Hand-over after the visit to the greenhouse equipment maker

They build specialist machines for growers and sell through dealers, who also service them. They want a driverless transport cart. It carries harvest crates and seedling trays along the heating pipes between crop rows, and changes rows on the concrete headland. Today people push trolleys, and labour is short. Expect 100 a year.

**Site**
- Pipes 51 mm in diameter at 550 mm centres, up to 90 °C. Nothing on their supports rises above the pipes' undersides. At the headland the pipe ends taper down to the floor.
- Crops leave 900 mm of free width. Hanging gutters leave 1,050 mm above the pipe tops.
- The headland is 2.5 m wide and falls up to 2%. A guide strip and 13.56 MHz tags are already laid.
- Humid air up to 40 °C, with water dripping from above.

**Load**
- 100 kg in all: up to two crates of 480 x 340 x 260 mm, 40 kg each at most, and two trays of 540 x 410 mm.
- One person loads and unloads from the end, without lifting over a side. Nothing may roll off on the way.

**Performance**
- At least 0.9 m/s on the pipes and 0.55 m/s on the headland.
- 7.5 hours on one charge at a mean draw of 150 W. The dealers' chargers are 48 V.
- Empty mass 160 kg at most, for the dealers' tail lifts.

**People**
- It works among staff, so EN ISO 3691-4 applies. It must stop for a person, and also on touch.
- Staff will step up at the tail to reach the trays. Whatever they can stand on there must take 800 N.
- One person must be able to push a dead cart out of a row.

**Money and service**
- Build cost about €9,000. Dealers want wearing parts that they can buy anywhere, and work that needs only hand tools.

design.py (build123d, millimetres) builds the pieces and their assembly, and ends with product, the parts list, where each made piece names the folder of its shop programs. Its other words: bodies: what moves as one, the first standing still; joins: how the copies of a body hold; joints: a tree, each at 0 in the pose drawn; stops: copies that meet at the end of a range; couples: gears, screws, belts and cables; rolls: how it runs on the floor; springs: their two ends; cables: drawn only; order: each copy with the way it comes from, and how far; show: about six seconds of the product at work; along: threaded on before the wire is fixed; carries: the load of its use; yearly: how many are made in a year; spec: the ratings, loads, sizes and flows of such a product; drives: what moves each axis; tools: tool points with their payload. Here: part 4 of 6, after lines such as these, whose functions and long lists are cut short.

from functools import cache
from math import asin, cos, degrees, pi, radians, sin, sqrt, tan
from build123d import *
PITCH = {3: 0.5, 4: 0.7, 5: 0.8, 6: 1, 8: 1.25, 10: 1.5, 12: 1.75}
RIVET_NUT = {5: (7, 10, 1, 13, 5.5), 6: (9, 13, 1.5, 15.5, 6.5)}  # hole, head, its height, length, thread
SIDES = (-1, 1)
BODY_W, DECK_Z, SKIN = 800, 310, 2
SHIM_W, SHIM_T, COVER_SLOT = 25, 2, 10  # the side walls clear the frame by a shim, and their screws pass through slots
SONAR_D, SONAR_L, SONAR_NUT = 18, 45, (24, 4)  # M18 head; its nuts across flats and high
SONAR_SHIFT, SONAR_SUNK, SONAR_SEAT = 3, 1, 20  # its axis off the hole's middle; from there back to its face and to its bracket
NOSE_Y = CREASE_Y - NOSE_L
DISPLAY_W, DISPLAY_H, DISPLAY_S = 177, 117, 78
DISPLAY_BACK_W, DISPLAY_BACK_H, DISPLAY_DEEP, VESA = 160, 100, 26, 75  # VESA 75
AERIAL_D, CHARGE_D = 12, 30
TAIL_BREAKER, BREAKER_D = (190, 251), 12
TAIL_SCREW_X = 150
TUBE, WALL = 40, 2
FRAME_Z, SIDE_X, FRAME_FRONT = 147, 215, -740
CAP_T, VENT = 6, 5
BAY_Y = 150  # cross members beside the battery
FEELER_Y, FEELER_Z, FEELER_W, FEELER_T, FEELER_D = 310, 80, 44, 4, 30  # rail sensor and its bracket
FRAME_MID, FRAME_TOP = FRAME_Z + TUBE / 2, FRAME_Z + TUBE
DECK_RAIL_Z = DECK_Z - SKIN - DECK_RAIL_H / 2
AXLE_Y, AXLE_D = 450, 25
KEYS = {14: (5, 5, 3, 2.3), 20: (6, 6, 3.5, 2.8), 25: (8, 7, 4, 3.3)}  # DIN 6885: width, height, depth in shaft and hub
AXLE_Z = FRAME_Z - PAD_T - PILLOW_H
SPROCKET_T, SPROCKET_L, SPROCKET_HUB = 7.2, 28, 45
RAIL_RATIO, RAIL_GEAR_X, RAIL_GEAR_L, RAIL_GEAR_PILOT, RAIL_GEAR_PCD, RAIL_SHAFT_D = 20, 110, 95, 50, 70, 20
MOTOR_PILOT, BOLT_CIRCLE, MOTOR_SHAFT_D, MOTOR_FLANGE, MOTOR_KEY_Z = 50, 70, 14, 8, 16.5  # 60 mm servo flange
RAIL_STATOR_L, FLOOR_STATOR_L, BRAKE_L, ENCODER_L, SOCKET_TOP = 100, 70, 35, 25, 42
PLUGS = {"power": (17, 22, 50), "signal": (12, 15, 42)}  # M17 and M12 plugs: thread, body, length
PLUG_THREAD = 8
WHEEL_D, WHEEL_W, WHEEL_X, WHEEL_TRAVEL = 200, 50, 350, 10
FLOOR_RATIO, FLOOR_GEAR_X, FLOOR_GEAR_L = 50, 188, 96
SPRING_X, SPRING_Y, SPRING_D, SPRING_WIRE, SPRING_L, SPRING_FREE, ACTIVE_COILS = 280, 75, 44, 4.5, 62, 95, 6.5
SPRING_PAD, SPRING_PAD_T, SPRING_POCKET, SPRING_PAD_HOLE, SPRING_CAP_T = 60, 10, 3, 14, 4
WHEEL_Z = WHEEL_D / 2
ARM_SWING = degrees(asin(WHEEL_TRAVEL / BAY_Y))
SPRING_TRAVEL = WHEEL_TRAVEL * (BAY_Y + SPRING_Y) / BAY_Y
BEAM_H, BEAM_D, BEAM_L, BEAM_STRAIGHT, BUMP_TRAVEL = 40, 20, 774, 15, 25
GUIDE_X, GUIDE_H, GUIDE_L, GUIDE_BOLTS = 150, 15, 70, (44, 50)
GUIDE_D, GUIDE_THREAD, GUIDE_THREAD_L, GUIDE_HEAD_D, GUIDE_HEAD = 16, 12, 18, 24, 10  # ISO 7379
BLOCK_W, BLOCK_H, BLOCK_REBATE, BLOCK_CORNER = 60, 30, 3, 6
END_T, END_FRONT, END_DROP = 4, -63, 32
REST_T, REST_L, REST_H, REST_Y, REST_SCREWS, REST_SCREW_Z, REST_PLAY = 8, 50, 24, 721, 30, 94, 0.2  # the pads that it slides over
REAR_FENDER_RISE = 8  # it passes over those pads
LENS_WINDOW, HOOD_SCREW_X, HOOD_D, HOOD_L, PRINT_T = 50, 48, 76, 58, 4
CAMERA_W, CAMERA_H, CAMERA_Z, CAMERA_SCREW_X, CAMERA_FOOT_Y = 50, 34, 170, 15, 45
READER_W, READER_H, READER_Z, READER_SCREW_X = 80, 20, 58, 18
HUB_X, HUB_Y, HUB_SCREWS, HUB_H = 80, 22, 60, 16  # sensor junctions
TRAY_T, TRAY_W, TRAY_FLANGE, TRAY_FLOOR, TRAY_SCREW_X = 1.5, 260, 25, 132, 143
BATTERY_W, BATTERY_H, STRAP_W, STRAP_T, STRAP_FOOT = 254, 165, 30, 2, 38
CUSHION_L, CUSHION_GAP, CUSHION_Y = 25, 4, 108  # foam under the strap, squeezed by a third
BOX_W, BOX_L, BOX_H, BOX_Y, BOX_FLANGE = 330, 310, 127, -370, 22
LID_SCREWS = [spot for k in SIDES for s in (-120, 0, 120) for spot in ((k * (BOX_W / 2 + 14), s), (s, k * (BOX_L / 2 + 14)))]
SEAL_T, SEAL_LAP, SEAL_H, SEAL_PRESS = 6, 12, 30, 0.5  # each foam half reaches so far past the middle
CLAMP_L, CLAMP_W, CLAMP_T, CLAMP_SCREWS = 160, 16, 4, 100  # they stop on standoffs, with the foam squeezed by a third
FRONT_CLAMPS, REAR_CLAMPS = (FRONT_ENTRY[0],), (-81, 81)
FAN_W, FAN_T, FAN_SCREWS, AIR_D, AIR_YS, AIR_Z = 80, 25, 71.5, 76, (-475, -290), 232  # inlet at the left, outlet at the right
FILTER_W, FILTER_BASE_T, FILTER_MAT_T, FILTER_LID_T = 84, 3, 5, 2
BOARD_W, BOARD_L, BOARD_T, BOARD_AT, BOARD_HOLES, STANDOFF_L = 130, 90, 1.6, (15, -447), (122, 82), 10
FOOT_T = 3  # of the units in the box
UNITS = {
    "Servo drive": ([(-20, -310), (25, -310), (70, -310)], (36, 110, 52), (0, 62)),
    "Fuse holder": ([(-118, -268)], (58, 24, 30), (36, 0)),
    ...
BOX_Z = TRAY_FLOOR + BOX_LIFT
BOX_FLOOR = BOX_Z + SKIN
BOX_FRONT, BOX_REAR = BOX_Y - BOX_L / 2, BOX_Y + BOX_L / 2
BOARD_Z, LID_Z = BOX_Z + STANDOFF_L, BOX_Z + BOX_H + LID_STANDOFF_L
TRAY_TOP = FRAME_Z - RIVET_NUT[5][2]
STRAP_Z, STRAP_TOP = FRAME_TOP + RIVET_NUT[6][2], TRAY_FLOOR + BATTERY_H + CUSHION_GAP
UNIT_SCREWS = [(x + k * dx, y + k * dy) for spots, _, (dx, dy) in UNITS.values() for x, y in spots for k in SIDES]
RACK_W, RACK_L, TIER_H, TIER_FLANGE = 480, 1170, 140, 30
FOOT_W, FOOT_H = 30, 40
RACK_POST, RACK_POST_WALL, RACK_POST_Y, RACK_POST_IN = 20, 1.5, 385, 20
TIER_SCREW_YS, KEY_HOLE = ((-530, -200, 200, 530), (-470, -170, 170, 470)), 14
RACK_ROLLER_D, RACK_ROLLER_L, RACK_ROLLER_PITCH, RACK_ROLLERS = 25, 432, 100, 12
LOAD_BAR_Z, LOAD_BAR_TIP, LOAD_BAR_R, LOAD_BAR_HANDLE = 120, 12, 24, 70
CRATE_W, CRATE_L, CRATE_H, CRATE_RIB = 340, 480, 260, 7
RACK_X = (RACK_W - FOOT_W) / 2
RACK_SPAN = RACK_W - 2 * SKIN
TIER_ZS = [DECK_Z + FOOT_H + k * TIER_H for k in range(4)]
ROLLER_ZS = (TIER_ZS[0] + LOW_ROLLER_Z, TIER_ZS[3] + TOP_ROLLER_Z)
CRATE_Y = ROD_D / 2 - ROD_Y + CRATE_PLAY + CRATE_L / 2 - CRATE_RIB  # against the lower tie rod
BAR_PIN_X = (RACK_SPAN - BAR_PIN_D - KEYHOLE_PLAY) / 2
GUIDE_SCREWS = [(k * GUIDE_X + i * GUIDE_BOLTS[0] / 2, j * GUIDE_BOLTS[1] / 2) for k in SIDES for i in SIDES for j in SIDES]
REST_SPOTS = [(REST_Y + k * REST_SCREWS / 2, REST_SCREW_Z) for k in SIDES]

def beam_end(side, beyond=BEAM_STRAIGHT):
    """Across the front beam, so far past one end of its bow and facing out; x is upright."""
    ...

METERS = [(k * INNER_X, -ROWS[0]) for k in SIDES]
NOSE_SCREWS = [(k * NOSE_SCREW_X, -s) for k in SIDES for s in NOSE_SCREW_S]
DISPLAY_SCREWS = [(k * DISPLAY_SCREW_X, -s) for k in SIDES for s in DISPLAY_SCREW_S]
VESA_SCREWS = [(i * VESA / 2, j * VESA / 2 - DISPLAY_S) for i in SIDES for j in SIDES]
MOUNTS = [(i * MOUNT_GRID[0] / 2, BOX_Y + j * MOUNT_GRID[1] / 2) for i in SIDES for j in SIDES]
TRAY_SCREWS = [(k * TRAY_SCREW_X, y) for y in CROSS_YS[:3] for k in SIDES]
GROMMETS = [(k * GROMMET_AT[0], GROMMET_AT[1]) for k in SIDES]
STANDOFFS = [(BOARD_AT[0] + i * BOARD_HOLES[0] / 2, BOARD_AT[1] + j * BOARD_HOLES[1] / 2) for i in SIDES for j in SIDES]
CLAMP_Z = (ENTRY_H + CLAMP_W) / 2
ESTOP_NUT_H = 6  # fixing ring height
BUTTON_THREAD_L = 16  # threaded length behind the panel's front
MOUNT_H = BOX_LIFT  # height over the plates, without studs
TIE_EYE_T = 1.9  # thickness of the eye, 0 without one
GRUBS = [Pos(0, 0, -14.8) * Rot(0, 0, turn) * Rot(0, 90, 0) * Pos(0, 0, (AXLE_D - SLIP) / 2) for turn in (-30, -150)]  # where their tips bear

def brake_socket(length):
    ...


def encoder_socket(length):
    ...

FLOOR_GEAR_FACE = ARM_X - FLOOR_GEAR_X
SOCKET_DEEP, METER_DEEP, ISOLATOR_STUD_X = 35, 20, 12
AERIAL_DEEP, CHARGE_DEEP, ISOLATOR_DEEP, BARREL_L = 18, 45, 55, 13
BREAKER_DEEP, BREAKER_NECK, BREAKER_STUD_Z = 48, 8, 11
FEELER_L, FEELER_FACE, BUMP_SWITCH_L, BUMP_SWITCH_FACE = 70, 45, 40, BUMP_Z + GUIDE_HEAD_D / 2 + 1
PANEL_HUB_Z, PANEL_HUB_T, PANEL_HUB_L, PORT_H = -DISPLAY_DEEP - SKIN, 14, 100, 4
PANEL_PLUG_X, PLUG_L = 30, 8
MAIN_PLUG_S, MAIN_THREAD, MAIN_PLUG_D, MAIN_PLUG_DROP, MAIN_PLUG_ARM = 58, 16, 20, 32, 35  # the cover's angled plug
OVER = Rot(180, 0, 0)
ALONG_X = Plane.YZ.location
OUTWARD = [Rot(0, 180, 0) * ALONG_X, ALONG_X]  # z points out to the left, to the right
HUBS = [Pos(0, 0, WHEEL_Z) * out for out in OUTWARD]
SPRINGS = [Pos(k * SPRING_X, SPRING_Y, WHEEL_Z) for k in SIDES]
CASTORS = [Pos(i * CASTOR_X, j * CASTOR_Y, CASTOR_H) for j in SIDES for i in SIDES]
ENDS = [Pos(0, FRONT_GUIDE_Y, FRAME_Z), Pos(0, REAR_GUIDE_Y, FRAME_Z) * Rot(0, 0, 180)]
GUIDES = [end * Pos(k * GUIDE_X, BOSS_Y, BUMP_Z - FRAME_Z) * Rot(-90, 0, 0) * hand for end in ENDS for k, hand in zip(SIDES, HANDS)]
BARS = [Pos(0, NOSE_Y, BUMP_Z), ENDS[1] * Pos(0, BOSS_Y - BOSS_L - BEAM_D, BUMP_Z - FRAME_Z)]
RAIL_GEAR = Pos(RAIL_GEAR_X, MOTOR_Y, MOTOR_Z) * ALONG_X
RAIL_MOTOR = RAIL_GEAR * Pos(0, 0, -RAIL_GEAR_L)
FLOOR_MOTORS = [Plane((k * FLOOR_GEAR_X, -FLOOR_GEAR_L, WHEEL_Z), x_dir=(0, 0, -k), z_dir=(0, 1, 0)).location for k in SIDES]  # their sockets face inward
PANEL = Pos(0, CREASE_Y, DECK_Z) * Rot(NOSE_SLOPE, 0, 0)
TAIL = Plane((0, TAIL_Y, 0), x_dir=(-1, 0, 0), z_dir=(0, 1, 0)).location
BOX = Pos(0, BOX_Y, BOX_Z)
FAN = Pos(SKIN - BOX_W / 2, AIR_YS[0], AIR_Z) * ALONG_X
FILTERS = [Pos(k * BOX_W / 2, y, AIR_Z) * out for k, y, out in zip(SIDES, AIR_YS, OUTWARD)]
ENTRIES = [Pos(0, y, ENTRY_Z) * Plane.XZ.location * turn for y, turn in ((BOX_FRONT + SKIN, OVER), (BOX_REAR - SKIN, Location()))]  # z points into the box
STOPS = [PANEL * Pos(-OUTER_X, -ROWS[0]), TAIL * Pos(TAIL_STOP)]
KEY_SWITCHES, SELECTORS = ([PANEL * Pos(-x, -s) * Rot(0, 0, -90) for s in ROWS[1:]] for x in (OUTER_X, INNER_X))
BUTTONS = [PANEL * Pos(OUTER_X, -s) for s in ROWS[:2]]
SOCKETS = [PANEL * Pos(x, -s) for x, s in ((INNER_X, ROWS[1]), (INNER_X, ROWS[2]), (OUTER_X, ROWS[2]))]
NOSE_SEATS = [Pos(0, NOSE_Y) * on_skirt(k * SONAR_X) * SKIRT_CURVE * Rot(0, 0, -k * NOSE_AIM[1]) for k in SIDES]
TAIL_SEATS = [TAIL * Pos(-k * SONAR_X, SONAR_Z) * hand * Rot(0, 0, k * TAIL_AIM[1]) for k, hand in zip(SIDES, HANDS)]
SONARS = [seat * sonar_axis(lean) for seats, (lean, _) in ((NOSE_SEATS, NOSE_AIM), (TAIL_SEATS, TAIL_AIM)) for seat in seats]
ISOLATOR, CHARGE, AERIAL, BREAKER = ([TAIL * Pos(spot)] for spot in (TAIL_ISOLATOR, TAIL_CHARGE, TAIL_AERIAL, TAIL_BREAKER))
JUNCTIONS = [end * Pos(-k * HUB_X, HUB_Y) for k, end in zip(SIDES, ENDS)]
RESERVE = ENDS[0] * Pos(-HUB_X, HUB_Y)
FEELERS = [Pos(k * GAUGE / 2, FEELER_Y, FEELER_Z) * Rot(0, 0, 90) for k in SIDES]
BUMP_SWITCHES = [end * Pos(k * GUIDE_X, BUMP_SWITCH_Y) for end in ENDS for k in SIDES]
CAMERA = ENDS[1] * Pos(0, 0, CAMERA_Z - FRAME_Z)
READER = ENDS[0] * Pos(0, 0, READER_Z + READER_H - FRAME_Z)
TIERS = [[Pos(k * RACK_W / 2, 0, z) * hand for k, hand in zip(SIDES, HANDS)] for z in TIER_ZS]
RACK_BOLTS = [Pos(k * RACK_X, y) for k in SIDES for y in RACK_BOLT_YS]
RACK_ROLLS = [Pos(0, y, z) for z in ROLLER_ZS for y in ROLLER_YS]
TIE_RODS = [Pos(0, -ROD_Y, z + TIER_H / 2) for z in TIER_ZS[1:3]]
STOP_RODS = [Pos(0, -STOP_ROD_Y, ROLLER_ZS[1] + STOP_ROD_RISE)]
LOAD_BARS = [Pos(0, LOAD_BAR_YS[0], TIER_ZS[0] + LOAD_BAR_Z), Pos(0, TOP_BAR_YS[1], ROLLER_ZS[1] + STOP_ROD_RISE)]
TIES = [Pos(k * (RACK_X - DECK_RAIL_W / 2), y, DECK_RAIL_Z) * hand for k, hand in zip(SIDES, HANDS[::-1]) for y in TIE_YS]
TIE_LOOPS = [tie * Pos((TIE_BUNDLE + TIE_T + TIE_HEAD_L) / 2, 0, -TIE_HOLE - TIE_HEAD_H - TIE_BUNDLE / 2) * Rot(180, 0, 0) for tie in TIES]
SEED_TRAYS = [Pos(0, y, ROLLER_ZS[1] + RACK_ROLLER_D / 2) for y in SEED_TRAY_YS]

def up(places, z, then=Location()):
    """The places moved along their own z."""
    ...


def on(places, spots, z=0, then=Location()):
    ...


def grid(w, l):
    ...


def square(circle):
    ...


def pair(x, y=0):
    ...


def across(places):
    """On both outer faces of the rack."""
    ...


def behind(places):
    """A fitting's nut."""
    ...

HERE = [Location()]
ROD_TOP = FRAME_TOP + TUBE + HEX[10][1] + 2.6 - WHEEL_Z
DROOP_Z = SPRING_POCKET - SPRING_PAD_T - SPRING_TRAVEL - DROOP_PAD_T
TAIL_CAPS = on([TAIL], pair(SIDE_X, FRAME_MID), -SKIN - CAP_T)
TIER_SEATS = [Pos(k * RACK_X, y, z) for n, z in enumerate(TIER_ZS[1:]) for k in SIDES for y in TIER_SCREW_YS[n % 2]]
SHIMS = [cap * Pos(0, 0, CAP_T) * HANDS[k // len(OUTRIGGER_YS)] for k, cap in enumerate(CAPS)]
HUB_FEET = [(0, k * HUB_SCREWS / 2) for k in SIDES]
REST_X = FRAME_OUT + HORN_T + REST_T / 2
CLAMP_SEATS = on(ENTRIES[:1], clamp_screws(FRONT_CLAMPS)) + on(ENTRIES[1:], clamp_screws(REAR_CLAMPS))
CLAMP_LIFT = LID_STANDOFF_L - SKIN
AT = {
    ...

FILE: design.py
    "Wheel centre": up(HUBS, WHEEL_X),
    "Wheel tread": up(HUBS, WHEEL_X),
    "Floor gear case": up(HUBS, FLOOR_GEAR_X),
    "Floor gear output": up(HUBS, FLOOR_GEAR_X),
    "Floor gear input": FLOOR_MOTORS,
    **{f"Floor motor {part}": FLOOR_MOTORS for part in ("stator", "rotor", "brake", "encoder")},
    "Wheel spring": SPRINGS,
    "Spring cap": up(SPRINGS, SPRING_L),
    "Spring rod": up(SPRINGS, ROD_TOP),
    "Preload nut": up(SPRINGS, SPRING_L + SPRING_CAP_T),
    "Rod lower nut": up(SPRINGS, FRAME_TOP - WHEEL_Z, OVER),
    "Rod upper nut": up(SPRINGS, FRAME_TOP + TUBE - WHEEL_Z),
    "Bump stop": up(SPRINGS, SPRING_TRAVEL),
    "Droop stop": up(SPRINGS, DROOP_Z),
    "Droop washer": up(SPRINGS, DROOP_Z, OVER),
    "Droop nut": up(SPRINGS, DROOP_Z - 2.5, OVER),
    "Front beam": BARS[:1],
    "Front fender": BARS[:1],
    "Rear beam": BARS[1:],
    "Rear fender": up(BARS[1:], REAR_FENDER_RISE),
    "Beam plug": [BARS[0] * beam_end(k).location for k in SIDES] + [BARS[1] * Plane((k * BEAM_L / 2, BEAM_D / 2, 0), x_dir=(0, 0, 1), z_dir=(k, 0, 0)).location for k in SIDES],
    "Front boss": GUIDES[:2],
    "Rear boss": GUIDES[2:],
    "Guide screw": GUIDES,
    "Bar spring": GUIDES,
    "Guide block": on(ENDS, pair(GUIDE_X), -END_T),
    "Block screw": on(ENDS, GUIDE_SCREWS, -END_T - BLOCK_H, OVER),
    "Bar rest": [Pos(k * REST_X, 0) * ALONG_X for k in SIDES],
    "Rest screw": [Pos(0, y, z) * out * Pos(0, 0, REST_X + REST_T / 2) for out in OUTWARD for y, z in REST_SPOTS],
    "Bar switch": up(BUMP_SWITCHES, BUMP_SWITCH_FACE - FRAME_Z),
    "Bar switch nut": BUMP_SWITCHES,
    "Rail sensor": up(FEELERS, FEELER_FACE - FEELER_Z),
    "Rail sensor nut": up(FEELERS, FEELER_T) + up(FEELERS, 0, OVER),
    "Sensor junction": JUNCTIONS,
    "Junction screw": on(JUNCTIONS, HUB_FEET, HUB_H),
    "Release battery": [RESERVE],
    "Release battery screw": on([RESERVE], HUB_FEET, FOOT_T),
    "Camera": [CAMERA],
    "Camera bracket": ENDS[1:],
    "Camera screw": [CAMERA * Pos(k * CAMERA_SCREW_X, CAMERA_W / 2 + SKIN) * Rot(-90, 0, 0) for k in SIDES],
    "Camera bracket screw": on(ENDS[1:], pair(CAMERA_SCREW_X, CAMERA_FOOT_Y), SKIN),
    "Camera hood": up(ENDS[1:], -END_T),
    "Reader bracket": up(ENDS[:1], -END_T),
    "Hood screw": on(ENDS, pair(HOOD_SCREW_X), -END_T - PRINT_T, OVER),
    "Tag reader": [READER],
    "Reader screw": on([READER], pair(READER_SCREW_X), PRINT_T),
    "Belly tray": HERE,
    "Tray screw": on(HERE, TRAY_SCREWS, TRAY_TOP - TRAY_T, OVER),
    "Grommet": on(HERE, GROMMETS, TRAY_FLOOR),
    "Battery": [Pos(0, 0, TRAY_FLOOR)],
    "Battery strap": [Pos(0, 0, STRAP_Z)],
    "Battery cushion": [Pos(0, k * CUSHION_Y, STRAP_TOP) for k in SIDES],
    "Strap screw": [Pos(0, k * BAY_Y, STRAP_Z + STRAP_T) for k in SIDES],
    "Electrics box": [BOX],
    "Box front": [Pos(0, BOX_FRONT + SKIN, BOX_Z) * Plane.XZ.location],
    "Box rear": [Pos(0, BOX_REAR, BOX_Z) * Plane.XZ.location],
    "Box rim": up([BOX], BOX_H),
    "Lid standoff": on([BOX], LID_SCREWS, BOX_H),
    "Box lid": [Pos(0, BOX_Y, LID_Z)],
    "Lid gasket": [Pos(0, BOX_Y, LID_Z)],

    "Lid screw": on([Pos(0, BOX_Y, LID_Z)], LID_SCREWS, SKIN),
    **{f"Mount {part}": on(HERE, MOUNTS, TRAY_FLOOR) for part in ("stud", "rubber", "plate")},
    "Mount washer": on(HERE, MOUNTS, BOX_FLOOR),
    "Mount nut": on(HERE, MOUNTS, BOX_FLOOR + 1.6) + on(HERE, MOUNTS, TRAY_FLOOR - TRAY_T, OVER),
    **{name: on(HERE, spots, BOX_FLOOR) for name, (spots, _, _) in UNITS.items()},
    "Unit clinch nut": on(HERE, UNIT_SCREWS, BOX_Z, OVER),
    "Unit screw": on(HERE, UNIT_SCREWS, BOX_FLOOR + FOOT_T),
    "Board standoff": on(HERE, STANDOFFS, BOX_Z),
    "Controller board": [Pos(*BOARD_AT, BOARD_Z)],
    "Board screw": on(HERE, STANDOFFS, BOARD_Z + BOARD_T),
    "Fan frame": [FAN],
    "Fan rotor": [FAN],
    "Filter base": FILTERS,
    "Filter mat": up(FILTERS, FILTER_BASE_T),
    "Filter lid": FILTERS,
    "Fan screw": on(FILTERS[:1], grid(FAN_SCREWS, FAN_SCREWS), FILTER_BASE_T),
    "Filter screw": on(FILTERS[1:], grid(FAN_SCREWS, FAN_SCREWS), FILTER_BASE_T),
    "Filter clinch nut": on(FILTERS[1:], grid(FAN_SCREWS, FAN_SCREWS), -SKIN, OVER),
    **{name: [entry * Pos(0, 0, SEAL_T / 2) * turn for turn in (Location(), OVER)] for name, entry in zip(("Front seal", "Rear seal"), ENTRIES)},
    "Seal standoff": up(CLAMP_SEATS, -SKIN),
    "Seal clamp": [entry * Pos(x, j * CLAMP_Z, CLAMP_LIFT) for entry, xs in zip(ENTRIES, (FRONT_CLAMPS, REAR_CLAMPS)) for j in SIDES for x in xs],
    "Seal screw": up(CLAMP_SEATS, CLAMP_LIFT + CLAMP_T),
    "Cable tie": TIE_LOOPS,
    "Tie screw": [tie * Pos(TIE_EYE_T, 0) * ALONG_X for tie in TIES],
    "Cover shell": HERE,
    "Nose panel": [PANEL],
    "Nose skirt": [Pos(0, NOSE_Y)],
    "Tail panel": [TAIL],
    "Nose head bracket": NOSE_SEATS,
    "Tail head bracket": TAIL_SEATS,
    "Deck hatch": [Pos(0, 0, DECK_Z)],
    "Cover shim": SHIMS,
    "Cover screw": up(SHIMS, SHIM_T + SKIN) + up(TAIL_CAPS, CAP_T + SKIN),
    "Nose screw": on([PANEL], NOSE_SCREWS),
    "Tail screw": on([TAIL], pair(TAIL_SCREW_X, DECK_RAIL_Z)),
    "Display": [PANEL * Pos(0, -DISPLAY_S)],
    "Display glass": [PANEL * Pos(0, 2 - DISPLAY_S, 2.5)],
    "Display bracket": [PANEL],
    "Display clinch nut": on([PANEL], DISPLAY_SCREWS, -2 * SKIN, OVER),
    "Display screw": on([PANEL], DISPLAY_SCREWS),
    "Panel junction": [PANEL],
    "Cover plug": [PANEL * Pos(0, -MAIN_PLUG_S, PANEL_HUB_Z - PANEL_HUB_T)],
    "Display back screw": on([PANEL], VESA_SCREWS, PANEL_HUB_Z - PANEL_HUB_T, OVER),
    "Voltmeter": on([PANEL], METERS),
    "Voltmeter window": on([PANEL], METERS, 2),
    **{f"Stop {part}": STOPS for part in ("body", "head", "contacts", "nut")},
    **{f"Key switch {part}": KEY_SWITCHES for part in ("body", "lock", "contacts", "nut")},
    **{f"Selector {part}": SELECTORS for part in ("body", "handle", "contacts", "nut")},
    **{f"Button {part}": BUTTONS for part in ("body", "cap", "nut")},
    **{f"Isolator {part}": ISOLATOR for part in ("body", "knob", "contacts")},
    "Isolator nut": behind(ISOLATOR),
    "Breaker body": BREAKER,
    "Breaker boot": BREAKER,
    "Service socket": SOCKETS,
    "Service socket nut": behind(SOCKETS),
    "Ultrasonic head": up(SONARS, -SONAR_SUNK),
    "Ultrasonic head nut": up(SONARS, -SONAR_SEAT) + behind(up(SONARS, -SONAR_SEAT)),
    "Charge socket": CHARGE,
    "Charge socket nut": behind(CHARGE),
    "Aerial": AERIAL,
    "Aerial nut": behind(AERIAL),
    "Rack foot": [Pos(k * RACK_X, 0, DECK_Z + FOOT_H / 2) for k in SIDES],
    "Foot sleeve": up(RACK_BOLTS, DECK_Z),
    "Rack post": [Pos(i * (RACK_W / 2 - RACK_POST_IN), j * RACK_POST_Y, TIER_ZS[0]) for i in SIDES for j in SIDES],
    "Low channel": TIERS[0],
    "Guard channel": TIERS[1] + up(TIERS[2], TIER_H, OVER),
    "Top channel": TIERS[3],
    "Rack screw": up(RACK_BOLTS, TIER_ZS[0] + SKIN),
    "Tier screw": up(TIER_SEATS, SKIN),
    "Tier nut": up(TIER_SEATS, -SKIN, OVER),
    "Roller spindle": up(RACK_ROLLS, 0, ALONG_X),
    "Rack roller": up(RACK_ROLLS, 0, ALONG_X),
    "Spindle screw": across(RACK_ROLLS),
    "Tie rod": up(TIE_RODS, 0, ALONG_X),
    "Stop rod": up(STOP_RODS, 0, ALONG_X),
    "Rod screw": across(TIE_RODS + STOP_RODS),
    "Load bar": LOAD_BARS,
    "Bar pin": on(LOAD_BARS, [(BAR_PIN_X, 0)]),
    "Crate": [Pos(0, CRATE_Y, ROLLER_ZS[0] + RACK_ROLLER_D / 2)],
    "Seedling tray": SEED_TRAYS,
    "Seedlings": SEED_TRAYS,
}


# ---------------------------------------------------------------- What each piece is

STEEL, DC01, C45, SHEET, ALLOY = "mild steel S235", "steel DC01", "steel C45", "aluminium 5052-H32", "aluminium 6061-T6"
BLUE, RED, GREY, BLACK, RUBBER = "#1668b8 paint", "#d0361a paint", "dark grey paint", "black plastic", "black rubber"
ZINC, STAINLESS, BRIGHT, BRASS, NICKEL = "zinc steel", "stainless steel", "bright steel", "brass", "nickel"
CASTOR_UNIT = "swivel castor, top plate 77 x 67, 75 x 25 polyurethane, offset 22, 75 kg"
PILLOW_UNIT = "pillow block bearing UCP205 for a 25 shaft, narrow housing, two M6 grub screws"
RAIL_MOTOR_UNIT = "brushless servo motor 60 mm, 48 V 400 W, 3000 rpm, 1.27 N m, with 24 V 1.3 N m brake and 1000-line encoder"
FLOOR_MOTOR_UNIT = "brushless servo motor 60 mm, 48 V 200 W, 3000 rpm, 0.64 N m, with 24 V 0.64 N m brake and 1000-line encoder"
RAIL_GEAR_UNIT = "planetary gearbox 80, 20:1, 110 N m, keyed shaft 20, keyed input 14, sealed"
FLOOR_GEAR_UNIT = "right-angle planetary gearbox 60, 50:1, 44 N m, keyed hollow shaft 14, keyed input 14, sealed"
WHEEL_UNIT = "polyurethane drive wheel 200 x 50, aluminium centre, bore 25, keyway 8, 400 kg"
BAR_SWITCH_UNIT = "inductive safety switch M8 x 40, 24 V, 2 mm, two OSSD outputs, IP67"
FEELER_UNIT = "inductive sensor M30 x 70, 24 V, 40 mm, IP67"
MOUNT_UNIT = "rubber buffer mount 20 x 20 M6, two studs 18 mm"
FAN_UNIT = "axial fan 80 x 80 x 25, 24 V 2 W, 64 m3/h, with M4 inserts"
FILTER_UNIT = "filter guard for an 80 mm fan, with washable mat and clip-on lid"
DISPLAY_UNIT = "7 inch touch display, 12 V 6 W, VESA 75, IP65 front"
METER_UNIT = "snap-in panel voltmeter 0-100 V, 24 V supply, IP65 front"
STOP_UNIT = "emergency stop button 22 mm, 40 mm head, twist release, 2 NC"
KEY_UNIT = "panel key switch 22 mm, 2 positions, maintained, 1 NO"
SELECTOR_UNIT = "panel selector switch 22 mm, 2 positions, maintained, 1 NO"
ISOLATOR_UNIT = "battery isolator switch 48 V 100 A, 22 mm hole with notch"
BREAKER_UNIT = "thermal circuit breaker 58 V DC 40 A, push to reset, M12 neck with sealing boot"
BUTTON_UNIT = "panel push button 22 mm, momentary, raised, 5 A"
SOCKET_UNIT = "panel service socket 22 mm with rubber cap"
SONAR_UNIT = "ultrasonic safety sensor M18 x 45, 24 V, field set to 0.9 m, beam 60 x 25 degrees, field and distance outputs, IP67"
CHARGE_UNIT = "keyed charge socket 58 V 20 A with pilot contact, IP67"
AERIAL_UNIT = "puck aerial 2.4 and 5 GHz, M12 stud"
ROLLER_UNIT = "gravity conveyor roller 25 x 432, ball bearings, spindle 8 x 476 tapped M5, 20 kg"
SEED_UNIT = "seedling tray 540 x 410, sown"


def made(folder, material, finish):
    return {"folder": folder, "material": material, "finish": finish}


def bought(name, material, finish, grams, **more):
    return {"bought": name, "material": material, "finish": finish, "grams": grams, **more}


def thread(d, start, end, male=False, pitch=None):
    return {"male": male, "d": d, "pitch": pitch or PITCH[d], "from": list(start), "to": list(end)}


def tapped(d, spots, start, end):
    return [thread(d, (x, y, start), (x, y, end)) for x, y in spots]


def barrel(d, pitch, start, end):
    return [thread(d, (0, 0, start), (0, 0, end), True, pitch)]


def ring_nut(d, pitch, high):
    return [thread(d, (0, 0, 0), (0, 0, high), False, pitch)]


def panel_nut(pitch, high):
    return [thread(22, (0, 0, -SKIN), (0, 0, -SKIN - high), False, pitch)]


def set_screw_hole(bore):
    return [thread(6, (SPROCKET_HUB / 2, 0, SPROCKET_L / 2), (bore / 2 + KEYS[bore][3], 0, SPROCKET_L / 2))]


def socket_thread(kind, socket):
    return [thread(PLUGS[kind][0], socket, socket - Vector(0, PLUG_THREAD), True, 1)]


def rivet_nut(d):
    _, _, high, length, threaded = RIVET_NUT[d]
    grams = {5: 1.96, 6: 4.28}[d]
    return bought(f"blind rivet nut M{d}, flat head, sheet 0.5-3, steel", ZINC, ZINC, grams, threads=tapped(d, [(0, 0)], high - length + threaded, high - length))


FLOOR_GEAR_THREADS = tapped(5, square(BOLT_CIRCLE), FLOOR_GEAR_FACE, FLOOR_GEAR_FACE - 8) + [thread(5, (-FLOOR_GEAR_L, y, z), (12 - FLOOR_GEAR_L, y, z)) for y, z in square(BOLT_CIRCLE)]
GRUB_THREADS = [thread(6, (grub * Pos(0, 0, 4.3)).position, grub.position) for grub in GRUBS]
CAMERA_THREADS = [thread(4, (k * CAMERA_SCREW_X, CAMERA_W / 2, 0), (k * CAMERA_SCREW_X, CAMERA_W / 2 - 8, 0)) for k in SIDES]
SPINDLE_THREADS = [thread(5, (0, 0, k * RACK_SPAN / 2), (0, 0, k * (RACK_SPAN / 2 - 12))) for k in SIDES]
MAIN_THREADS = [thread(MAIN_THREAD, *[(0, -MAIN_PLUG_S, PANEL_HUB_Z - PANEL_HUB_T - z) for z in (0, PLUG_L)], True, 0.75)]

PIECES = {
    "Side member": made("side_member", STEEL, GREY),
    "Cross member": made("cross_member", STEEL, GREY),
    "Outrigger": made("outrigger", STEEL, GREY),
    "End cap": made("end_cap", STEEL, GREY),
    "Spring beam": made("spring_beam", STEEL, GREY),
    "Beam sleeve": made("beam_sleeve", STEEL, GREY),
    "Deck post": made("deck_post", STEEL, GREY),
    "Deck rail": made("deck_rail", STEEL, GREY),
    "Rack bush": made("rack_bush", STEEL, GREY),
    "Deck cross rail": made("deck_cross_rail", STEEL, GREY),
    "Bearing pad": made("bearing_pad", STEEL, GREY),
    "Castor leg": made("castor_leg", STEEL, GREY),
    "Castor plate": made("castor_plate", STEEL, GREY),
    "End plate": made("end_plate", STEEL, GREY),
    "Pivot clevis": made("pivot_clevis", STEEL, GREY),
    "Console bracket": made("console_bracket", STEEL, GREY),
    "Sensor bracket": made("sensor_bracket", STEEL, GREY),
    "Tail horn": made("tail_horn", STEEL, GREY),
    "Motor pad": made("motor_pad", STEEL, GREY),
    "Tube plug": bought("ribbed tube end plug for tube 40 x 40 x 1-2.5", "polyethylene", BLACK, 9),
    "Strap rivet nut": rivet_nut(6),
    "Tray rivet nut": rivet_nut(5),
    "Tail rivet nut": rivet_nut(5),
    "Castor top": bought(CASTOR_UNIT, ZINC, ZINC, 153),
    "Castor fork": bought(CASTOR_UNIT, ZINC, ZINC, 194),
    "Castor wheel": bought(CASTOR_UNIT, "polyurethane on nylon", "grey plastic", 87),
    "Castor screw": {"bought": "ISO7380 M8x12", "finish": STAINLESS},
    "Idle axle": made("idle_axle", C45, ZINC),
    "Drive axle": made("drive_axle", C45, ZINC),
    "Pillow block": bought(PILLOW_UNIT, "cast iron", "green paint", 610),
    "Pillow insert": bought(PILLOW_UNIT, "bearing steel 100Cr6", BRIGHT, 105),
    "Pillow ring": bought(PILLOW_UNIT, "bearing steel 100Cr6", BRIGHT, 86, threads=GRUB_THREADS),
    "Pillow grub screw": {"bought": "ISO4026 M6x5"},
    "Pillow washer": bought("thick washer DIN 7349 M10, 25 x 4", ZINC, ZINC, 12.7),
    "Pillow bolt": {"bought": "ISO4017 M10x30"},
    "Hub spacer": made("hub_spacer", "stainless steel 303", STAINLESS),
    "Hub key": bought("parallel key DIN6885 A 8 x 7 x 40, steel C45", C45, BRIGHT, 16.8),
    "Idle roller": made("idle_roller", "PA6", "white plastic"),  # cast nylon
    "Roller hub": made("roller_hub", ALLOY, "grey aluminium"),
    "Roller tyre": made("roller_tyre", "rubber NBR", RUBBER),  # 90 Shore A, for pipes at up to 90 C
    "End washer": made("end_washer", STEEL, ZINC),
    "End screw": {"bought": "ISO4762 M10x20", "finish": STAINLESS},
    "Axle sprocket": bought("sprocket 08B-1, 15 teeth, bore 25, keyway 8", C45, "steel", 303, threads=set_screw_hole(AXLE_D)),
    "Axle sprocket key": bought("parallel key DIN6885 A 8 x 7 x 28, steel C45", C45, BRIGHT, 11.5),
    "Motor sprocket": bought("sprocket 08B-1, 15 teeth, bore 20, keyway 6", C45, "steel", 341, threads=set_screw_hole(RAIL_SHAFT_D)),
    "Motor sprocket key": bought("parallel key DIN6885 A 6 x 6 x 28, steel C45", C45, BRIGHT, 7.5),
    "Sprocket set screw": {"bought": "ISO4026 M6x8"},
    "Chain": bought("roller chain 08B-1, simplex, 40 pitches", "steel", "grey steel", 356),
    "Motor bracket": made("motor_bracket", STEEL, GREY),
    "Bracket washer": {"bought": "ISO7089 M8"},
    "Bracket bolt": {"bought": "ISO4017 M8x16"},
    "Rail gear case": bought(RAIL_GEAR_UNIT, "aluminium", "aluminium", 1350, threads=tapped(6, square(RAIL_GEAR_PCD), 0, -13) + tapped(5, square(BOLT_CIRCLE), -RAIL_GEAR_L, 12 - RAIL_GEAR_L)),
    "Rail gear output": bought(RAIL_GEAR_UNIT, "steel", BRIGHT, 900),
    "Rail gear input": bought(RAIL_GEAR_UNIT, "steel", BRIGHT, 150),
    "Rail gear screw": {"bought": "ISO4762 M6x16", "finish": STAINLESS},
    "Rail motor stator": bought(RAIL_MOTOR_UNIT, "aluminium", "black paint", 850),
    "Rail motor rotor": bought(RAIL_MOTOR_UNIT, "steel", BRIGHT, 480),
    "Rail motor brake": bought(RAIL_MOTOR_UNIT, "steel", "dark grey paint", 400, threads=socket_thread("power", brake_socket(RAIL_STATOR_L))),
    "Rail motor encoder": bought(RAIL_MOTOR_UNIT, "PA6", "red plastic", 70, threads=socket_thread("signal", encoder_socket(RAIL_STATOR_L))),
    "Motor screw": {"bought": "ISO4762 M5x16", "finish": STAINLESS},
    "Power plug": bought("keyed M17 motor plug, straight, three phases, earth and brake, 20 A, IP67", "zinc alloy", NICKEL, 55, threads=ring_nut(PLUGS["power"][0], 1, -PLUG_THREAD)),
    "Encoder plug": bought("keyed M12 plug, straight, 8 poles, shielded, IP67", BRASS, NICKEL, 25, threads=ring_nut(PLUGS["signal"][0], 1, -PLUG_THREAD)),
    "Chain guard": made("chain_guard", DC01, GREY),
    "Guard screw": {"bought": "ISO7380 M5x10", "finish": STAINLESS},
    "Chain lid": made("chain_lid", DC01, GREY),
    "Guard clinch nut": {"bought": "CLINCH M4"},
    "Chain lid screw": {"bought": "ISO7380 M4x8", "finish": STAINLESS},
    "Arm plate": made("arm_plate", STEEL, GREY),
    "Pivot sleeve": made("pivot_sleeve", STEEL, GREY),
    "Pivot bush": bought("flanged plain bush 16 x 18 x 17, flange 24, plastic", "filled pa6 with solid lubricant", "dark grey plastic", 1.6),
    "Pivot shim": bought("shim ring 16 x 22 x 1.2, stainless, DIN 988", "stainless steel 304", STAINLESS, 1.7),
    "Pivot pin": made("pivot_pin", "stainless steel 303", STAINLESS),
    "Pin clip": {"bought": "DIN6799 12"},
    "Spring pad": made("spring_pad", STEEL, GREY),
    "Hub housing": made("hub_housing", ALLOY, "aluminium"),
    "Housing screw": {"bought": "ISO4762 M5x25", "finish": STAINLESS},
    "Hub bearing inner": {"bought": "BEARING 6005"},  # sealed, 2RS
    "Hub bearing outer": {"bought": "BEARING 6005"},
    "Hub circlip": bought("bore circlip DIN 472 47 x 1.75, groove 49.5 x 1.85", "spring steel", "blackened spring steel", 6.5, flexible=True),
    "Wheel shaft": made("wheel_shaft", C45, ZINC),
    "Stub key": bought("parallel key DIN6885 A 5 x 5 x 40, steel C45", C45, BRIGHT, 7.6),
    "Motor key": bought("parallel key DIN6885 A 5 x 5 x 25, steel C45", C45, BRIGHT, 4.7),
    "Wheel centre": bought(WHEEL_UNIT, "aluminium", "aluminium", 1150),
    "Wheel tread": bought(WHEEL_UNIT, "polyurethane", "#b5651d plastic", 420),
    "Floor gear case": bought(FLOOR_GEAR_UNIT, "aluminium", "aluminium", 1250, threads=FLOOR_GEAR_THREADS),
    "Floor gear output": bought(FLOOR_GEAR_UNIT, "steel", BRIGHT, 330),
    "Floor gear input": bought(FLOOR_GEAR_UNIT, "steel", BRIGHT, 190),
    "Floor motor stator": bought(FLOOR_MOTOR_UNIT, "aluminium", "black paint", 560),
    "Floor motor rotor": bought(FLOOR_MOTOR_UNIT, "steel", BRIGHT, 340),
    "Floor motor brake": bought(FLOOR_MOTOR_UNIT, "steel", "dark grey paint", 400, threads=socket_thread("power", brake_socket(FLOOR_STATOR_L))),
    "Floor motor encoder": bought(FLOOR_MOTOR_UNIT, "PA6", "red plastic", 70, threads=socket_thread("signal", encoder_socket(FLOOR_STATOR_L))),
    "Wheel spring": made("wheel_spring", "spring steel", ZINC),
    "Spring cap": made("spring_cap", STEEL, ZINC),
    "Spring rod": {"bought": "ROD M10x185"},
    "Preload nut": {"bought": "ISO7040 M10"},
    "Rod lower nut": {"bought": "ISO4035 M10"},
    "Rod upper nut": {"bought": "ISO4032 M10"},
    "Bump stop": bought("rubber hollow spring 32 x 9 x 47", "rubber NR", RUBBER, 38),
    "Droop stop": bought("rubber washer 30 x 9 x 8", "rubber NR", RUBBER, 6),
    "Droop washer": bought("large washer ISO7093 M10, 30 x 2.5, zinc steel", ZINC, ZINC, 12.2),
    "Droop nut": {"bought": "ISO7040 M10"},
    "Front beam": made("front_beam", STEEL, "black paint"),
    "Front boss": made("front_boss", STEEL, "black paint"),
    "Front fender": bought("D fender profile 50 x 30, EPDM, cut to length, ends capped, bent on", "rubber EPDM", RUBBER, 560),
    "Rear beam": made("rear_beam", STEEL, "black paint"),
    "Rear boss": made("rear_boss", STEEL, "black paint"),
    "Rear fender": bought("D fender profile 50 x 30, EPDM, cut to length, ends capped", "rubber EPDM", RUBBER, 560),
    "Beam plug": bought("ribbed tube end plug for tube 40 x 20 x 1-2", "polyethylene", BLACK, 5.2),
    "Guide screw": bought("shoulder screw 16 x 120, M12, ISO 7379, stainless A2", "stainless steel 304", STAINLESS, 238, threads=barrel(GUIDE_THREAD, PITCH[GUIDE_THREAD], -4, -GUIDE_THREAD_L)),
    "Bar spring": made("bar_spring", "stainless steel 304", STAINLESS),
    "Guide block": made("guide_block", "acetal (POM)", BLACK),
    "Block screw": {"bought": "ISO4762 M5x35", "finish": STAINLESS},
    "Bar rest": made("bar_rest", "acetal (POM)", BLACK),
    "Rest screw": {"bought": "ISO7380 M5x12", "finish": STAINLESS},
    "Bar switch": bought(BAR_SWITCH_UNIT, BRASS, NICKEL, 15, threads=barrel(8, 1, 0, BUMP_SWITCH_L)),
    "Bar switch nut": bought(BAR_SWITCH_UNIT, BRASS, NICKEL, 3, threads=ring_nut(8, 1, 4)),
    "Rail sensor": bought(FEELER_UNIT, BRASS, NICKEL, 130, threads=barrel(FEELER_D, 1.5, 0, FEELER_L)),
    "Rail sensor nut": bought(FEELER_UNIT, BRASS, NICKEL, 17, threads=ring_nut(FEELER_D, 1.5, 5)),
    "Sensor junction": bought("sensor distribution box, 8 keyed M8 sockets, each signal pin on a core of its own, 24 V 4 A, IP67", "PA6", "yellow plastic", 90),
    "Junction screw": {"bought": "ISO4762 M4x20", "finish": STAINLESS},
    "Release battery": bought("NiMH buffer battery 24 V 0.3 Ah with charger, 2 A fuse and thermistor, IP65", "ABS", "grey plastic", 220),
    "Release battery screw": {"bought": "ISO7380 M4x8", "finish": STAINLESS},
    "Camera": bought("guide camera with LED ring light, USB 5 V 3 W, IP65", "aluminium", "black paint", 210, threads=CAMERA_THREADS),
    "Camera bracket": made("camera_bracket", SHEET, "aluminium"),
    "Camera screw": {"bought": "ISO7380 M4x8", "finish": STAINLESS},
    "Camera bracket screw": {"bought": "ISO7380 M4x6", "finish": STAINLESS},
    "Camera hood": made("camera_hood", "PA12", BLACK),
    "Reader bracket": made("reader_bracket", "PA12", BLACK),
    "Hood screw": {"bought": "ISO7380 M4x8", "finish": STAINLESS},
    "Tag reader": bought("RFID reader 13.56 MHz, 24 V 2 W, CAN, IP67", "PBT", BLACK, 180, threads=tapped(4, pair(READER_SCREW_X), 0, -8)),
    "Reader screw": {"bought": "ISO7380 M4x10", "finish": STAINLESS},
    "Belly tray": made("belly_tray", DC01, GREY),
    "Tray screw": {"bought": "ISO7380 M5x16", "finish": STAINLESS},
    "Grommet": bought("rubber grommet for a 25 mm hole, 25 x 19", "rubber EPDM", RUBBER, 3),
    "Battery": bought("lithium iron phosphate battery pack 48 V 30 Ah, 60 A, IP65, with BMS protection, thermistor and a charge port fused at 25 A", "steel case", "#24303a paint", 16000),
    "Battery strap": made("battery_strap", DC01, ZINC),
    "Strap screw": {"bought": "ISO7380 M6x20", "finish": STAINLESS},
    "Battery cushion": bought("self-adhesive EPDM foam pad 30 x 25 x 6", "foam", RUBBER, 0.7),
    "Electrics box": made("electrics_box", SHEET, "aluminium"),
    "Box front": made("box_front", SHEET, "aluminium"),
    "Box rear": made("box_rear", SHEET, "aluminium"),
    "Box rim": made("box_rim", SHEET, "aluminium"),
    "Lid standoff": {"bought": "STANDOFF M4x6"},
    "Box lid": made("box_lid", SHEET, "aluminium"),
    "Lid gasket": bought("self-adhesive closed-cell EPDM foam strip 10 x 3", "foam", RUBBER, 6),
    "Lid screw": {"bought": "ISO7380 M4x8", "finish": STAINLESS},
    "Mount stud": bought(MOUNT_UNIT, ZINC, ZINC, 8.6, threads=barrel(6, 1, 0, -18)),
    "Mount rubber": bought(MOUNT_UNIT, "rubber NR", RUBBER, 5.6, flexible=True),
    "Mount plate": bought(MOUNT_UNIT, ZINC, ZINC, 8.6, threads=barrel(6, 1, MOUNT_H, MOUNT_H + 18)),
    "Mount washer": {"bought": "ISO7089 M6"},
    "Mount nut": {"bought": "ISO7040 M6"},
    "Servo drive": bought("servo drive 48 V, 12 A, 33 A peak, CAN, two-channel safe torque off, brake and encoder fed through", "aluminium", "#30343a paint", 320),
    "Fuse holder": bought("MIDI fuse holder with fuse 58 V 60 A", "PA6", "red plastic", 50),
    "Contactor": bought("DC contactor 48 V 100 A, coil 24 V 4 W with diode, mirror contact", "PA6", "black plastic", 300),
    "Distribution block": bought("two-pole distribution terminal block 100 A", "PA6", "grey plastic", 130),
    "Converter": bought("DC-DC converter 48 V to 24 V 4 A and 12 V 4 A, fused input", "aluminium", "aluminium", 300),
    "Computer": bought("fanless vision computer with radio, 12 V 20 W", "aluminium", "#4a5560 paint", 450),
    "Safety relay": bought("configurable safety relay 24 V 4 W, 20 inputs, speed, direction, ramp and distance monitor for three encoders, manual reset", "PA6", "yellow plastic", 400),
    "Precharge resistor": bought("precharge resistor 220 ohm 25 W, aluminium case", "aluminium", "gold", 15),
    "Sense fuse": bought("self-resetting PTC fuse 60 V 1 A, in a holder", "PA6", "grey plastic", 15),
    "Unit clinch nut": {"bought": "CLINCH M4"},
    "Unit screw": {"bought": "ISO4762 M4x8", "finish": STAINLESS},
    "Board standoff": {"bought": "STANDOFF M3x10"},
    "Controller board": made("controller_board", "FR4", "green"),
    "Board screw": {"bought": "ISO4762 M3x6", "finish": STAINLESS},
    "Fan frame": bought(FAN_UNIT, "PBT", BLACK, 55, threads=tapped(4, grid(FAN_SCREWS, FAN_SCREWS), 0, 10)),
    "Fan rotor": bought(FAN_UNIT, "PBT", BLACK, 30),
    "Filter base": bought(FILTER_UNIT, "ABS", BLACK, 10),
    "Filter mat": bought(FILTER_UNIT, "foam", "grey plastic", 1),
    "Filter lid": bought(FILTER_UNIT, "ABS", BLACK, 9),
    "Fan screw": {"bought": "ISO7380 M4x12", "finish": STAINLESS},
    "Filter screw": {"bought": "ISO7380 M4x8", "finish": STAINLESS},
    "Filter clinch nut": {"bought": "CLINCH M4"},
    "Front seal": made("front_seal", "foam", RUBBER),
    "Rear seal": made("rear_seal", "foam", RUBBER),
    "Seal standoff": {"bought": "STANDOFF M4x6"},
    "Seal clamp": made("seal_clamp", SHEET, "aluminium"),
    "Seal screw": {"bought": "ISO7380 M4x10", "finish": STAINLESS},
    "Cable tie": bought("cable tie 4.8 x 200, screw eye M5, nylon, 220 N", "pa66", BLACK, 1.53),
    "Tie screw": {"bought": "TAPPING 4.8x9.5"},
    "Cover shell": made("cover_shell", SHEET, BLUE),
    "Nose panel": made("nose_panel", SHEET, BLUE),
    "Nose skirt": made("nose_skirt", SHEET, BLUE),
    "Tail panel": made("tail_panel", SHEET, BLUE),
    "Nose head bracket": made("nose_head_bracket", SHEET, BLUE),
    "Tail head bracket": made("tail_head_bracket", SHEET, BLUE),
    "Deck hatch": made("deck_hatch", SHEET, BLUE),
    "Cover shim": bought("slotted shim 25 x 25 x 2 for M6, stainless", "stainless steel 304", STAINLESS, 8.2),  # packed to suit, 0.5 to 4
    "Cover screw": {"bought": "ISO7380 M6x12", "finish": STAINLESS},
    "Nose screw": {"bought": "ISO7380 M6x10", "finish": STAINLESS},
    "Tail screw": {"bought": "ISO7380 M5x16", "finish": STAINLESS},
    "Display": bought(DISPLAY_UNIT, "ABS", BLACK, 380, threads=tapped(4, grid(VESA, VESA), -DISPLAY_DEEP, 8 - DISPLAY_DEEP)),
    "Display glass": bought(DISPLAY_UNIT, "glass", "#39434b plastic", 30),
    "Display bracket": made("display_bracket", SHEET, "aluminium"),
    "Display clinch nut": {"bought": "CLINCH M4"},
    "Display screw": {"bought": "ISO7380 M4x8", "finish": STAINLESS},
    "Panel junction": bought("panel distribution box, 14 keyed sockets and one main socket, 60 V, IP67", "PA6", "yellow plastic", 130, threads=MAIN_THREADS),
    "Cover plug": bought("keyed M16 plug, angled, 24 poles, IP67", "zinc alloy", NICKEL, 45, threads=ring_nut(MAIN_THREAD, 0.75, -PLUG_L)),
    "Display back screw": {"bought": "ISO4762 M4x22", "finish": STAINLESS},
    "Voltmeter": bought(METER_UNIT, "ABS", BLACK, 16),
    "Voltmeter window": bought(METER_UNIT, "acrylic", "#aab4ff plastic", 1),
    "Stop body": bought(STOP_UNIT, "PA6", BLACK, 14, threads=barrel(22, 1.5, -13, -0.5)),
    "Stop head": bought(STOP_UNIT, "PA6", "red plastic", 14),
    "Stop contacts": bought(STOP_UNIT, "PA6", "grey plastic", 28),
    "Stop nut": bought(STOP_UNIT, "PA6", "grey plastic", 4, threads=panel_nut(1.5, ESTOP_NUT_H)),
    "Key switch body": bought(KEY_UNIT, "PA6", BLACK, 12, threads=barrel(22, 1.5, -2, -16)),
    "Key switch lock": bought(KEY_UNIT, "zinc alloy", BLACK, 24),
    "Key switch contacts": bought(KEY_UNIT, "PA6", "grey plastic", 20),
    "Key switch nut": bought(KEY_UNIT, "PA6", "grey plastic", 2.5, threads=panel_nut(1.5, 5)),
    "Selector body": bought(SELECTOR_UNIT, "PA6", BLACK, 12, threads=barrel(22, 1.5, -2, -16)),
    "Selector handle": bought(SELECTOR_UNIT, "PA6", BLACK, 7),
    "Selector contacts": bought(SELECTOR_UNIT, "PA6", "grey plastic", 20),
    "Selector nut": bought(SELECTOR_UNIT, "PA6", "grey plastic", 2.5, threads=panel_nut(1.5, 5)),
    "Isolator body": bought(ISOLATOR_UNIT, "PA6", BLACK, 35, threads=barrel(22, 1.5, -SKIN, -BARREL_L)),
    "Isolator knob": bought(ISOLATOR_UNIT, "PA6", "red plastic", 10),
    "Isolator contacts": bought(ISOLATOR_UNIT, "PA6", "grey plastic", 130, threads=[thread(22, (0, 0, 5 - BARREL_L), (0, 0, -BARREL_L), pitch=1.5)]),
    "Isolator nut": bought(ISOLATOR_UNIT, "PA6", "grey plastic", 3, threads=ring_nut(22, 1.5, 5)),
    "Breaker body": bought(BREAKER_UNIT, "PA6", BLACK, 45, threads=barrel(BREAKER_D, 1, 0, BREAKER_NECK)),
    "Breaker boot": bought(BREAKER_UNIT, BRASS, RUBBER, 6, threads=ring_nut(BREAKER_D, 1, BREAKER_NECK)),
    "Button body": bought(BUTTON_UNIT, "stainless steel 304", STAINLESS, 28.8, threads=barrel(22, 1, 0, -BUTTON_THREAD_L)),
    "Button cap": bought(BUTTON_UNIT, "stainless steel 304", STAINLESS, 4.8),
    "Button nut": bought(BUTTON_UNIT, BRASS, NICKEL, 5, threads=panel_nut(1, 3)),
    "Service socket": bought(SOCKET_UNIT, "PA6", BLACK, 20, threads=barrel(22, 1.5, 0, -SOCKET_DEEP)),
    "Service socket nut": bought(SOCKET_UNIT, "PA6", BLACK, 3, threads=ring_nut(22, 1.5, 5)),
    "Ultrasonic head": bought(SONAR_UNIT, "PBT", BLACK, 25, threads=barrel(SONAR_D, 1, 0, -SONAR_L)),
    "Ultrasonic head nut": bought(SONAR_UNIT, "PBT", BLACK, 2, threads=ring_nut(SONAR_D, 1, SONAR_NUT[1])),
    "Charge socket": bought(CHARGE_UNIT, "PA6", BLACK, 60, threads=barrel(CHARGE_D, 1.5, 0, -CHARGE_DEEP)),
    "Charge socket nut": bought(CHARGE_UNIT, "PA6", BLACK, 6, threads=ring_nut(CHARGE_D, 1.5, 6)),
    "Aerial": bought(AERIAL_UNIT, "ABS", BLACK, 40, threads=barrel(AERIAL_D, 1, 0, -AERIAL_DEEP)),
    "Aerial nut": bought(AERIAL_UNIT, BRASS, NICKEL, 4, threads=ring_nut(AERIAL_D, 1, 4)),
    "Rack foot": made("rack_foot", STEEL, RED),
    "Foot sleeve": made("foot_sleeve", STEEL, RED),
    "Rack post": made("rack_post", STEEL, RED),
    "Low channel": made("low_channel", SHEET, RED),
    "Guard channel": made("guard_channel", SHEET, RED),
    "Top channel": made("top_channel", SHEET, RED),
    "Rack screw": {"bought": "ISO4762 M8x60", "finish": STAINLESS},
    "Tier screw": {"bought": "ISO7380 M5x8", "finish": STAINLESS},
    "Tier nut": {"bought": "CLINCH M5"},
    "Roller spindle": bought(ROLLER_UNIT, ZINC, ZINC, 185, threads=SPINDLE_THREADS),
    "Rack roller": bought(ROLLER_UNIT, "aluminium", "aluminium", 150),
    "Spindle screw": {"bought": "ISO7380 M5x10", "finish": STAINLESS},
    "Tie rod": made("tie_rod", C45, RED),
    "Stop rod": made("tie_rod", C45, "light grey paint"),
    "Rod screw": {"bought": "ISO7380 M6x12", "finish": STAINLESS},
    "Load bar": made("load_bar", "stainless steel 304", STAINLESS),
    "Bar pin": bought("slotted spring pin ISO 8752 4 x 24, stainless", "stainless spring steel", STAINLESS, 1.4),
    "Crate": bought("slotted harvest crate 480 x 340 x 260", "PP", "#1468b4 plastic", 1300, prop=True),
    "Seedling tray": bought(SEED_UNIT, "PP", BLACK, 550, prop=True),
    "Seedlings": bought(SEED_UNIT, "plants", "#62b83c plastic", 3000, prop=True),
}


# ---------------------------------------------------------------- Bodies, joins and joints


def of(name, *numbers):
    """Those copies of a piece, or all of them."""
    return [f"{name}-{k}" for k in numbers or range(1, len(AT[name]) + 1)]


def each(names, *numbers):
    return [copy for name in names.split(", ") for copy in of(name, *numbers)]


def share(name, k, count):
    """The k-th set of so many copies."""
    return of(name, *range((k - 1) * count + 1, k * count + 1))


def joined(how, first, second, *pairs):
    """Copy with copy; by the same number, unless pairs of numbers are given."""
    return [[f"{first}-{a}", f"{second}-{b}", how] for a, b in pairs or [(k, k) for k in range(1, len(AT[first]) + 1)]]


def shared(how, first, second):
    """Each copy of the first to the copy of the second that its set belongs to."""
    count = len(AT[first]) // len(AT[second])
    return joined(how, first, second, *[(k + 1, k // count + 1) for k in range(len(AT[first]))])


def place_of(copy):
    name, _, k = copy.rpartition("-")
    return AT[name][int(k) - 1]


def point(place, x=0, y=0, z=0):
    return (place * Pos(x, y, z)).position


def axis_of(place):
    return point(place, z=1) - place.position


def tidy(vector):
    return [round(v, 4) + 0.0 for v in vector]


def joint(name, kind, base, place, **more):
    return {"name": name, "type": kind, "on": base, "moves": name, "at": tidy(place.position), "axis": tidy(axis_of(place)), **more}


HAND_NAMES = ((1, "left"), (2, "right"))
END_NAMES = ((1, "front"), (2, "rear"))
CORNERS = [f"{end} {hand}" for _, end in END_NAMES for _, hand in HAND_NAMES]
CRATE_RUN = RACK_L / 2 - CRATE_Y - CRATE_L / 2  # with the load bar drawn it rolls to the rack's open tail, and off
BAR_DRAW = RACK_W + 2 * LOAD_BAR_TIP
BAR_NAMES = ((1, "load bar"), (2, "top bar"))
BAR_OUT, TOP_BAR_OUT = ({f"{bar}.turn": 90, f"{bar}.slide": BAR_DRAW} for _, bar in BAR_NAMES)
AXLE_PARTS = "Pillow ring, Hub spacer, Hub key, End washer, End screw"
TIER_CHANNELS, TIER_SCREWS = each("Low channel, Guard channel, Top channel"), len(TIER_SCREW_YS[0])
SEAL_STANDOFFS = {"front": of("Seal standoff")[:4], "rear": of("Seal standoff")[4:]}

BODIES = {
    "chassis": [],
    "idle axle": each("Idle axle, Idle roller") + each(AXLE_PARTS, 1, 2) + share("Pillow grub screw", 1, 4),
    "rail axle": each("Drive axle, Roller hub, Roller tyre, Axle sprocket, Axle sprocket key") + each(AXLE_PARTS, 3, 4) + share("Pillow grub screw", 2, 4) + of("Sprocket set screw", 1),
    "rail pinion": each("Rail gear output, Motor sprocket, Motor sprocket key") + of("Sprocket set screw", 2),
    "rail rotor": each("Rail motor rotor, Rail gear input") + of("Motor key", 3),
    "crate": of("Crate"),
    **{bar: each("Load bar, Bar pin", k) for k, bar in BAR_NAMES},
    "fan": of("Fan rotor"),
    "isolator": of("Isolator knob"),
}

JOINTS = [
    joint("rail axle", "hinge", "chassis", Pos(0, AXLE_Y, AXLE_Z) * ALONG_X),
    joint("idle axle", "hinge", "chassis", Pos(0, -AXLE_Y, AXLE_Z) * ALONG_X),
    joint("rail pinion", "hinge", "chassis", RAIL_GEAR),
    joint("rail rotor", "hinge", "chassis", RAIL_MOTOR),
    *[
        joint(bar, "turn-slide", "chassis", LOAD_BARS[k - 1] * ALONG_X, range={"turn": [0, 90], "slide": [0, BAR_DRAW]}, after={f"{bar}.turn": 90}, comes_out=True, holds_by="hand")
        for k, bar in BAR_NAMES
    ],
    joint("crate", "slide", "chassis", AT["Crate"][0] * Rot(-90, 0, 0), range=[0, CRATE_RUN], after=BAR_OUT, loose=True),
    joint("fan", "hinge", "chassis", FAN),
    joint("isolator", "hinge", "chassis", ISOLATOR[0], range=[0, 90]),
]
COUPLES = [
    {"follows": "rail pinion", "drive": "rail axle", "between": ["Motor sprocket-1", "Axle sprocket-1"], "belt": "Chain-1"},
    {"follows": "rail rotor", "drive": "rail pinion", "ratio": RAIL_RATIO, "between": ["Rail gear input-1", "Rail gear output-1"], "unit": True},
]
DRIVES = [{"joint": "rail axle", "by": ["Rail motor stator-1", "Rail motor rotor-1"], "rated": 22, "peak": 55, "speed": 900, "brake": True}]
STOPS_AT, COIL_SPRINGS, WHEELS = [], [], []

for k, hand in HAND_NAMES:
    arm, wheel, rotor = f"{hand} arm", f"{hand} wheel", f"{hand} rotor"
    BODIES[arm] = each("Arm plate, Pivot sleeve, Spring pad, Hub housing, Hub circlip, Floor gear case, Floor motor stator, Floor motor brake, Floor motor encoder, Power plug, Encoder plug", k)
    BODIES[arm] += share("Pivot bush", k, 2) + share("Hub bearing outer", k, 2) + share("Housing screw", k, 4) + share("Motor screw", k, 4)
    BODIES[wheel] = each("Wheel shaft, Stub key, Wheel centre, Wheel tread, Floor gear output", k) + share("Hub bearing inner", k, 2) + each("Hub spacer, Hub key, End washer, End screw", 4 + k)
    BODIES[rotor] = each("Floor motor rotor, Floor gear input, Motor key", k)
    JOINTS += [
        joint(arm, "hinge", "chassis", AT["Pivot clevis"][k - 1] * ALONG_X, range=[-ARM_SWING, ARM_SWING]),  # it droops when the pipes lift the robot
        joint(wheel, "hinge", arm, Pos(SIDES[k - 1] * WHEEL_X, 0, WHEEL_Z) * ALONG_X),
        joint(rotor, "hinge", arm, FLOOR_MOTORS[k - 1]),
    ]
    COUPLES.append({"follows": rotor, "drive": wheel, "ratio": FLOOR_RATIO * SIDES[k - 1], "between": each("Floor gear input, Floor gear output", k), "unit": True})
    DRIVES.append({"joint": wheel, "by": each("Floor motor stator, Floor motor rotor", k), "rated": 25, "peak": 44, "speed": 360, "brake": True})
    STOPS_AT += [{"joint": arm, "at": way * ARM_SWING, "between": each(f"Spring pad, {stop}", k)} for way, stop in ((-1, "Droop stop"), (1, "Bump stop"))]
    COIL_SPRINGS.append({"copy": f"Wheel spring-{k}", "from": ["chassis", tidy(point(SPRINGS[k - 1], z=SPRING_L))], "to": [arm, tidy(SPRINGS[k - 1].position)]})
    WHEELS.append([wheel, f"Wheel tread-{k}"])

for k, corner in enumerate(CORNERS, 1):
    swivel, wheel = f"{corner} swivel", f"{corner} castor"
    BODIES[swivel], BODIES[wheel] = of("Castor fork", k), of("Castor wheel", k)
    JOINTS += [joint(swivel, "hinge", "chassis", CASTORS[k - 1]), joint(wheel, "hinge", swivel, AT["Castor wheel"][k - 1])]
    WHEELS.append([wheel, f"Castor wheel-{k}"])
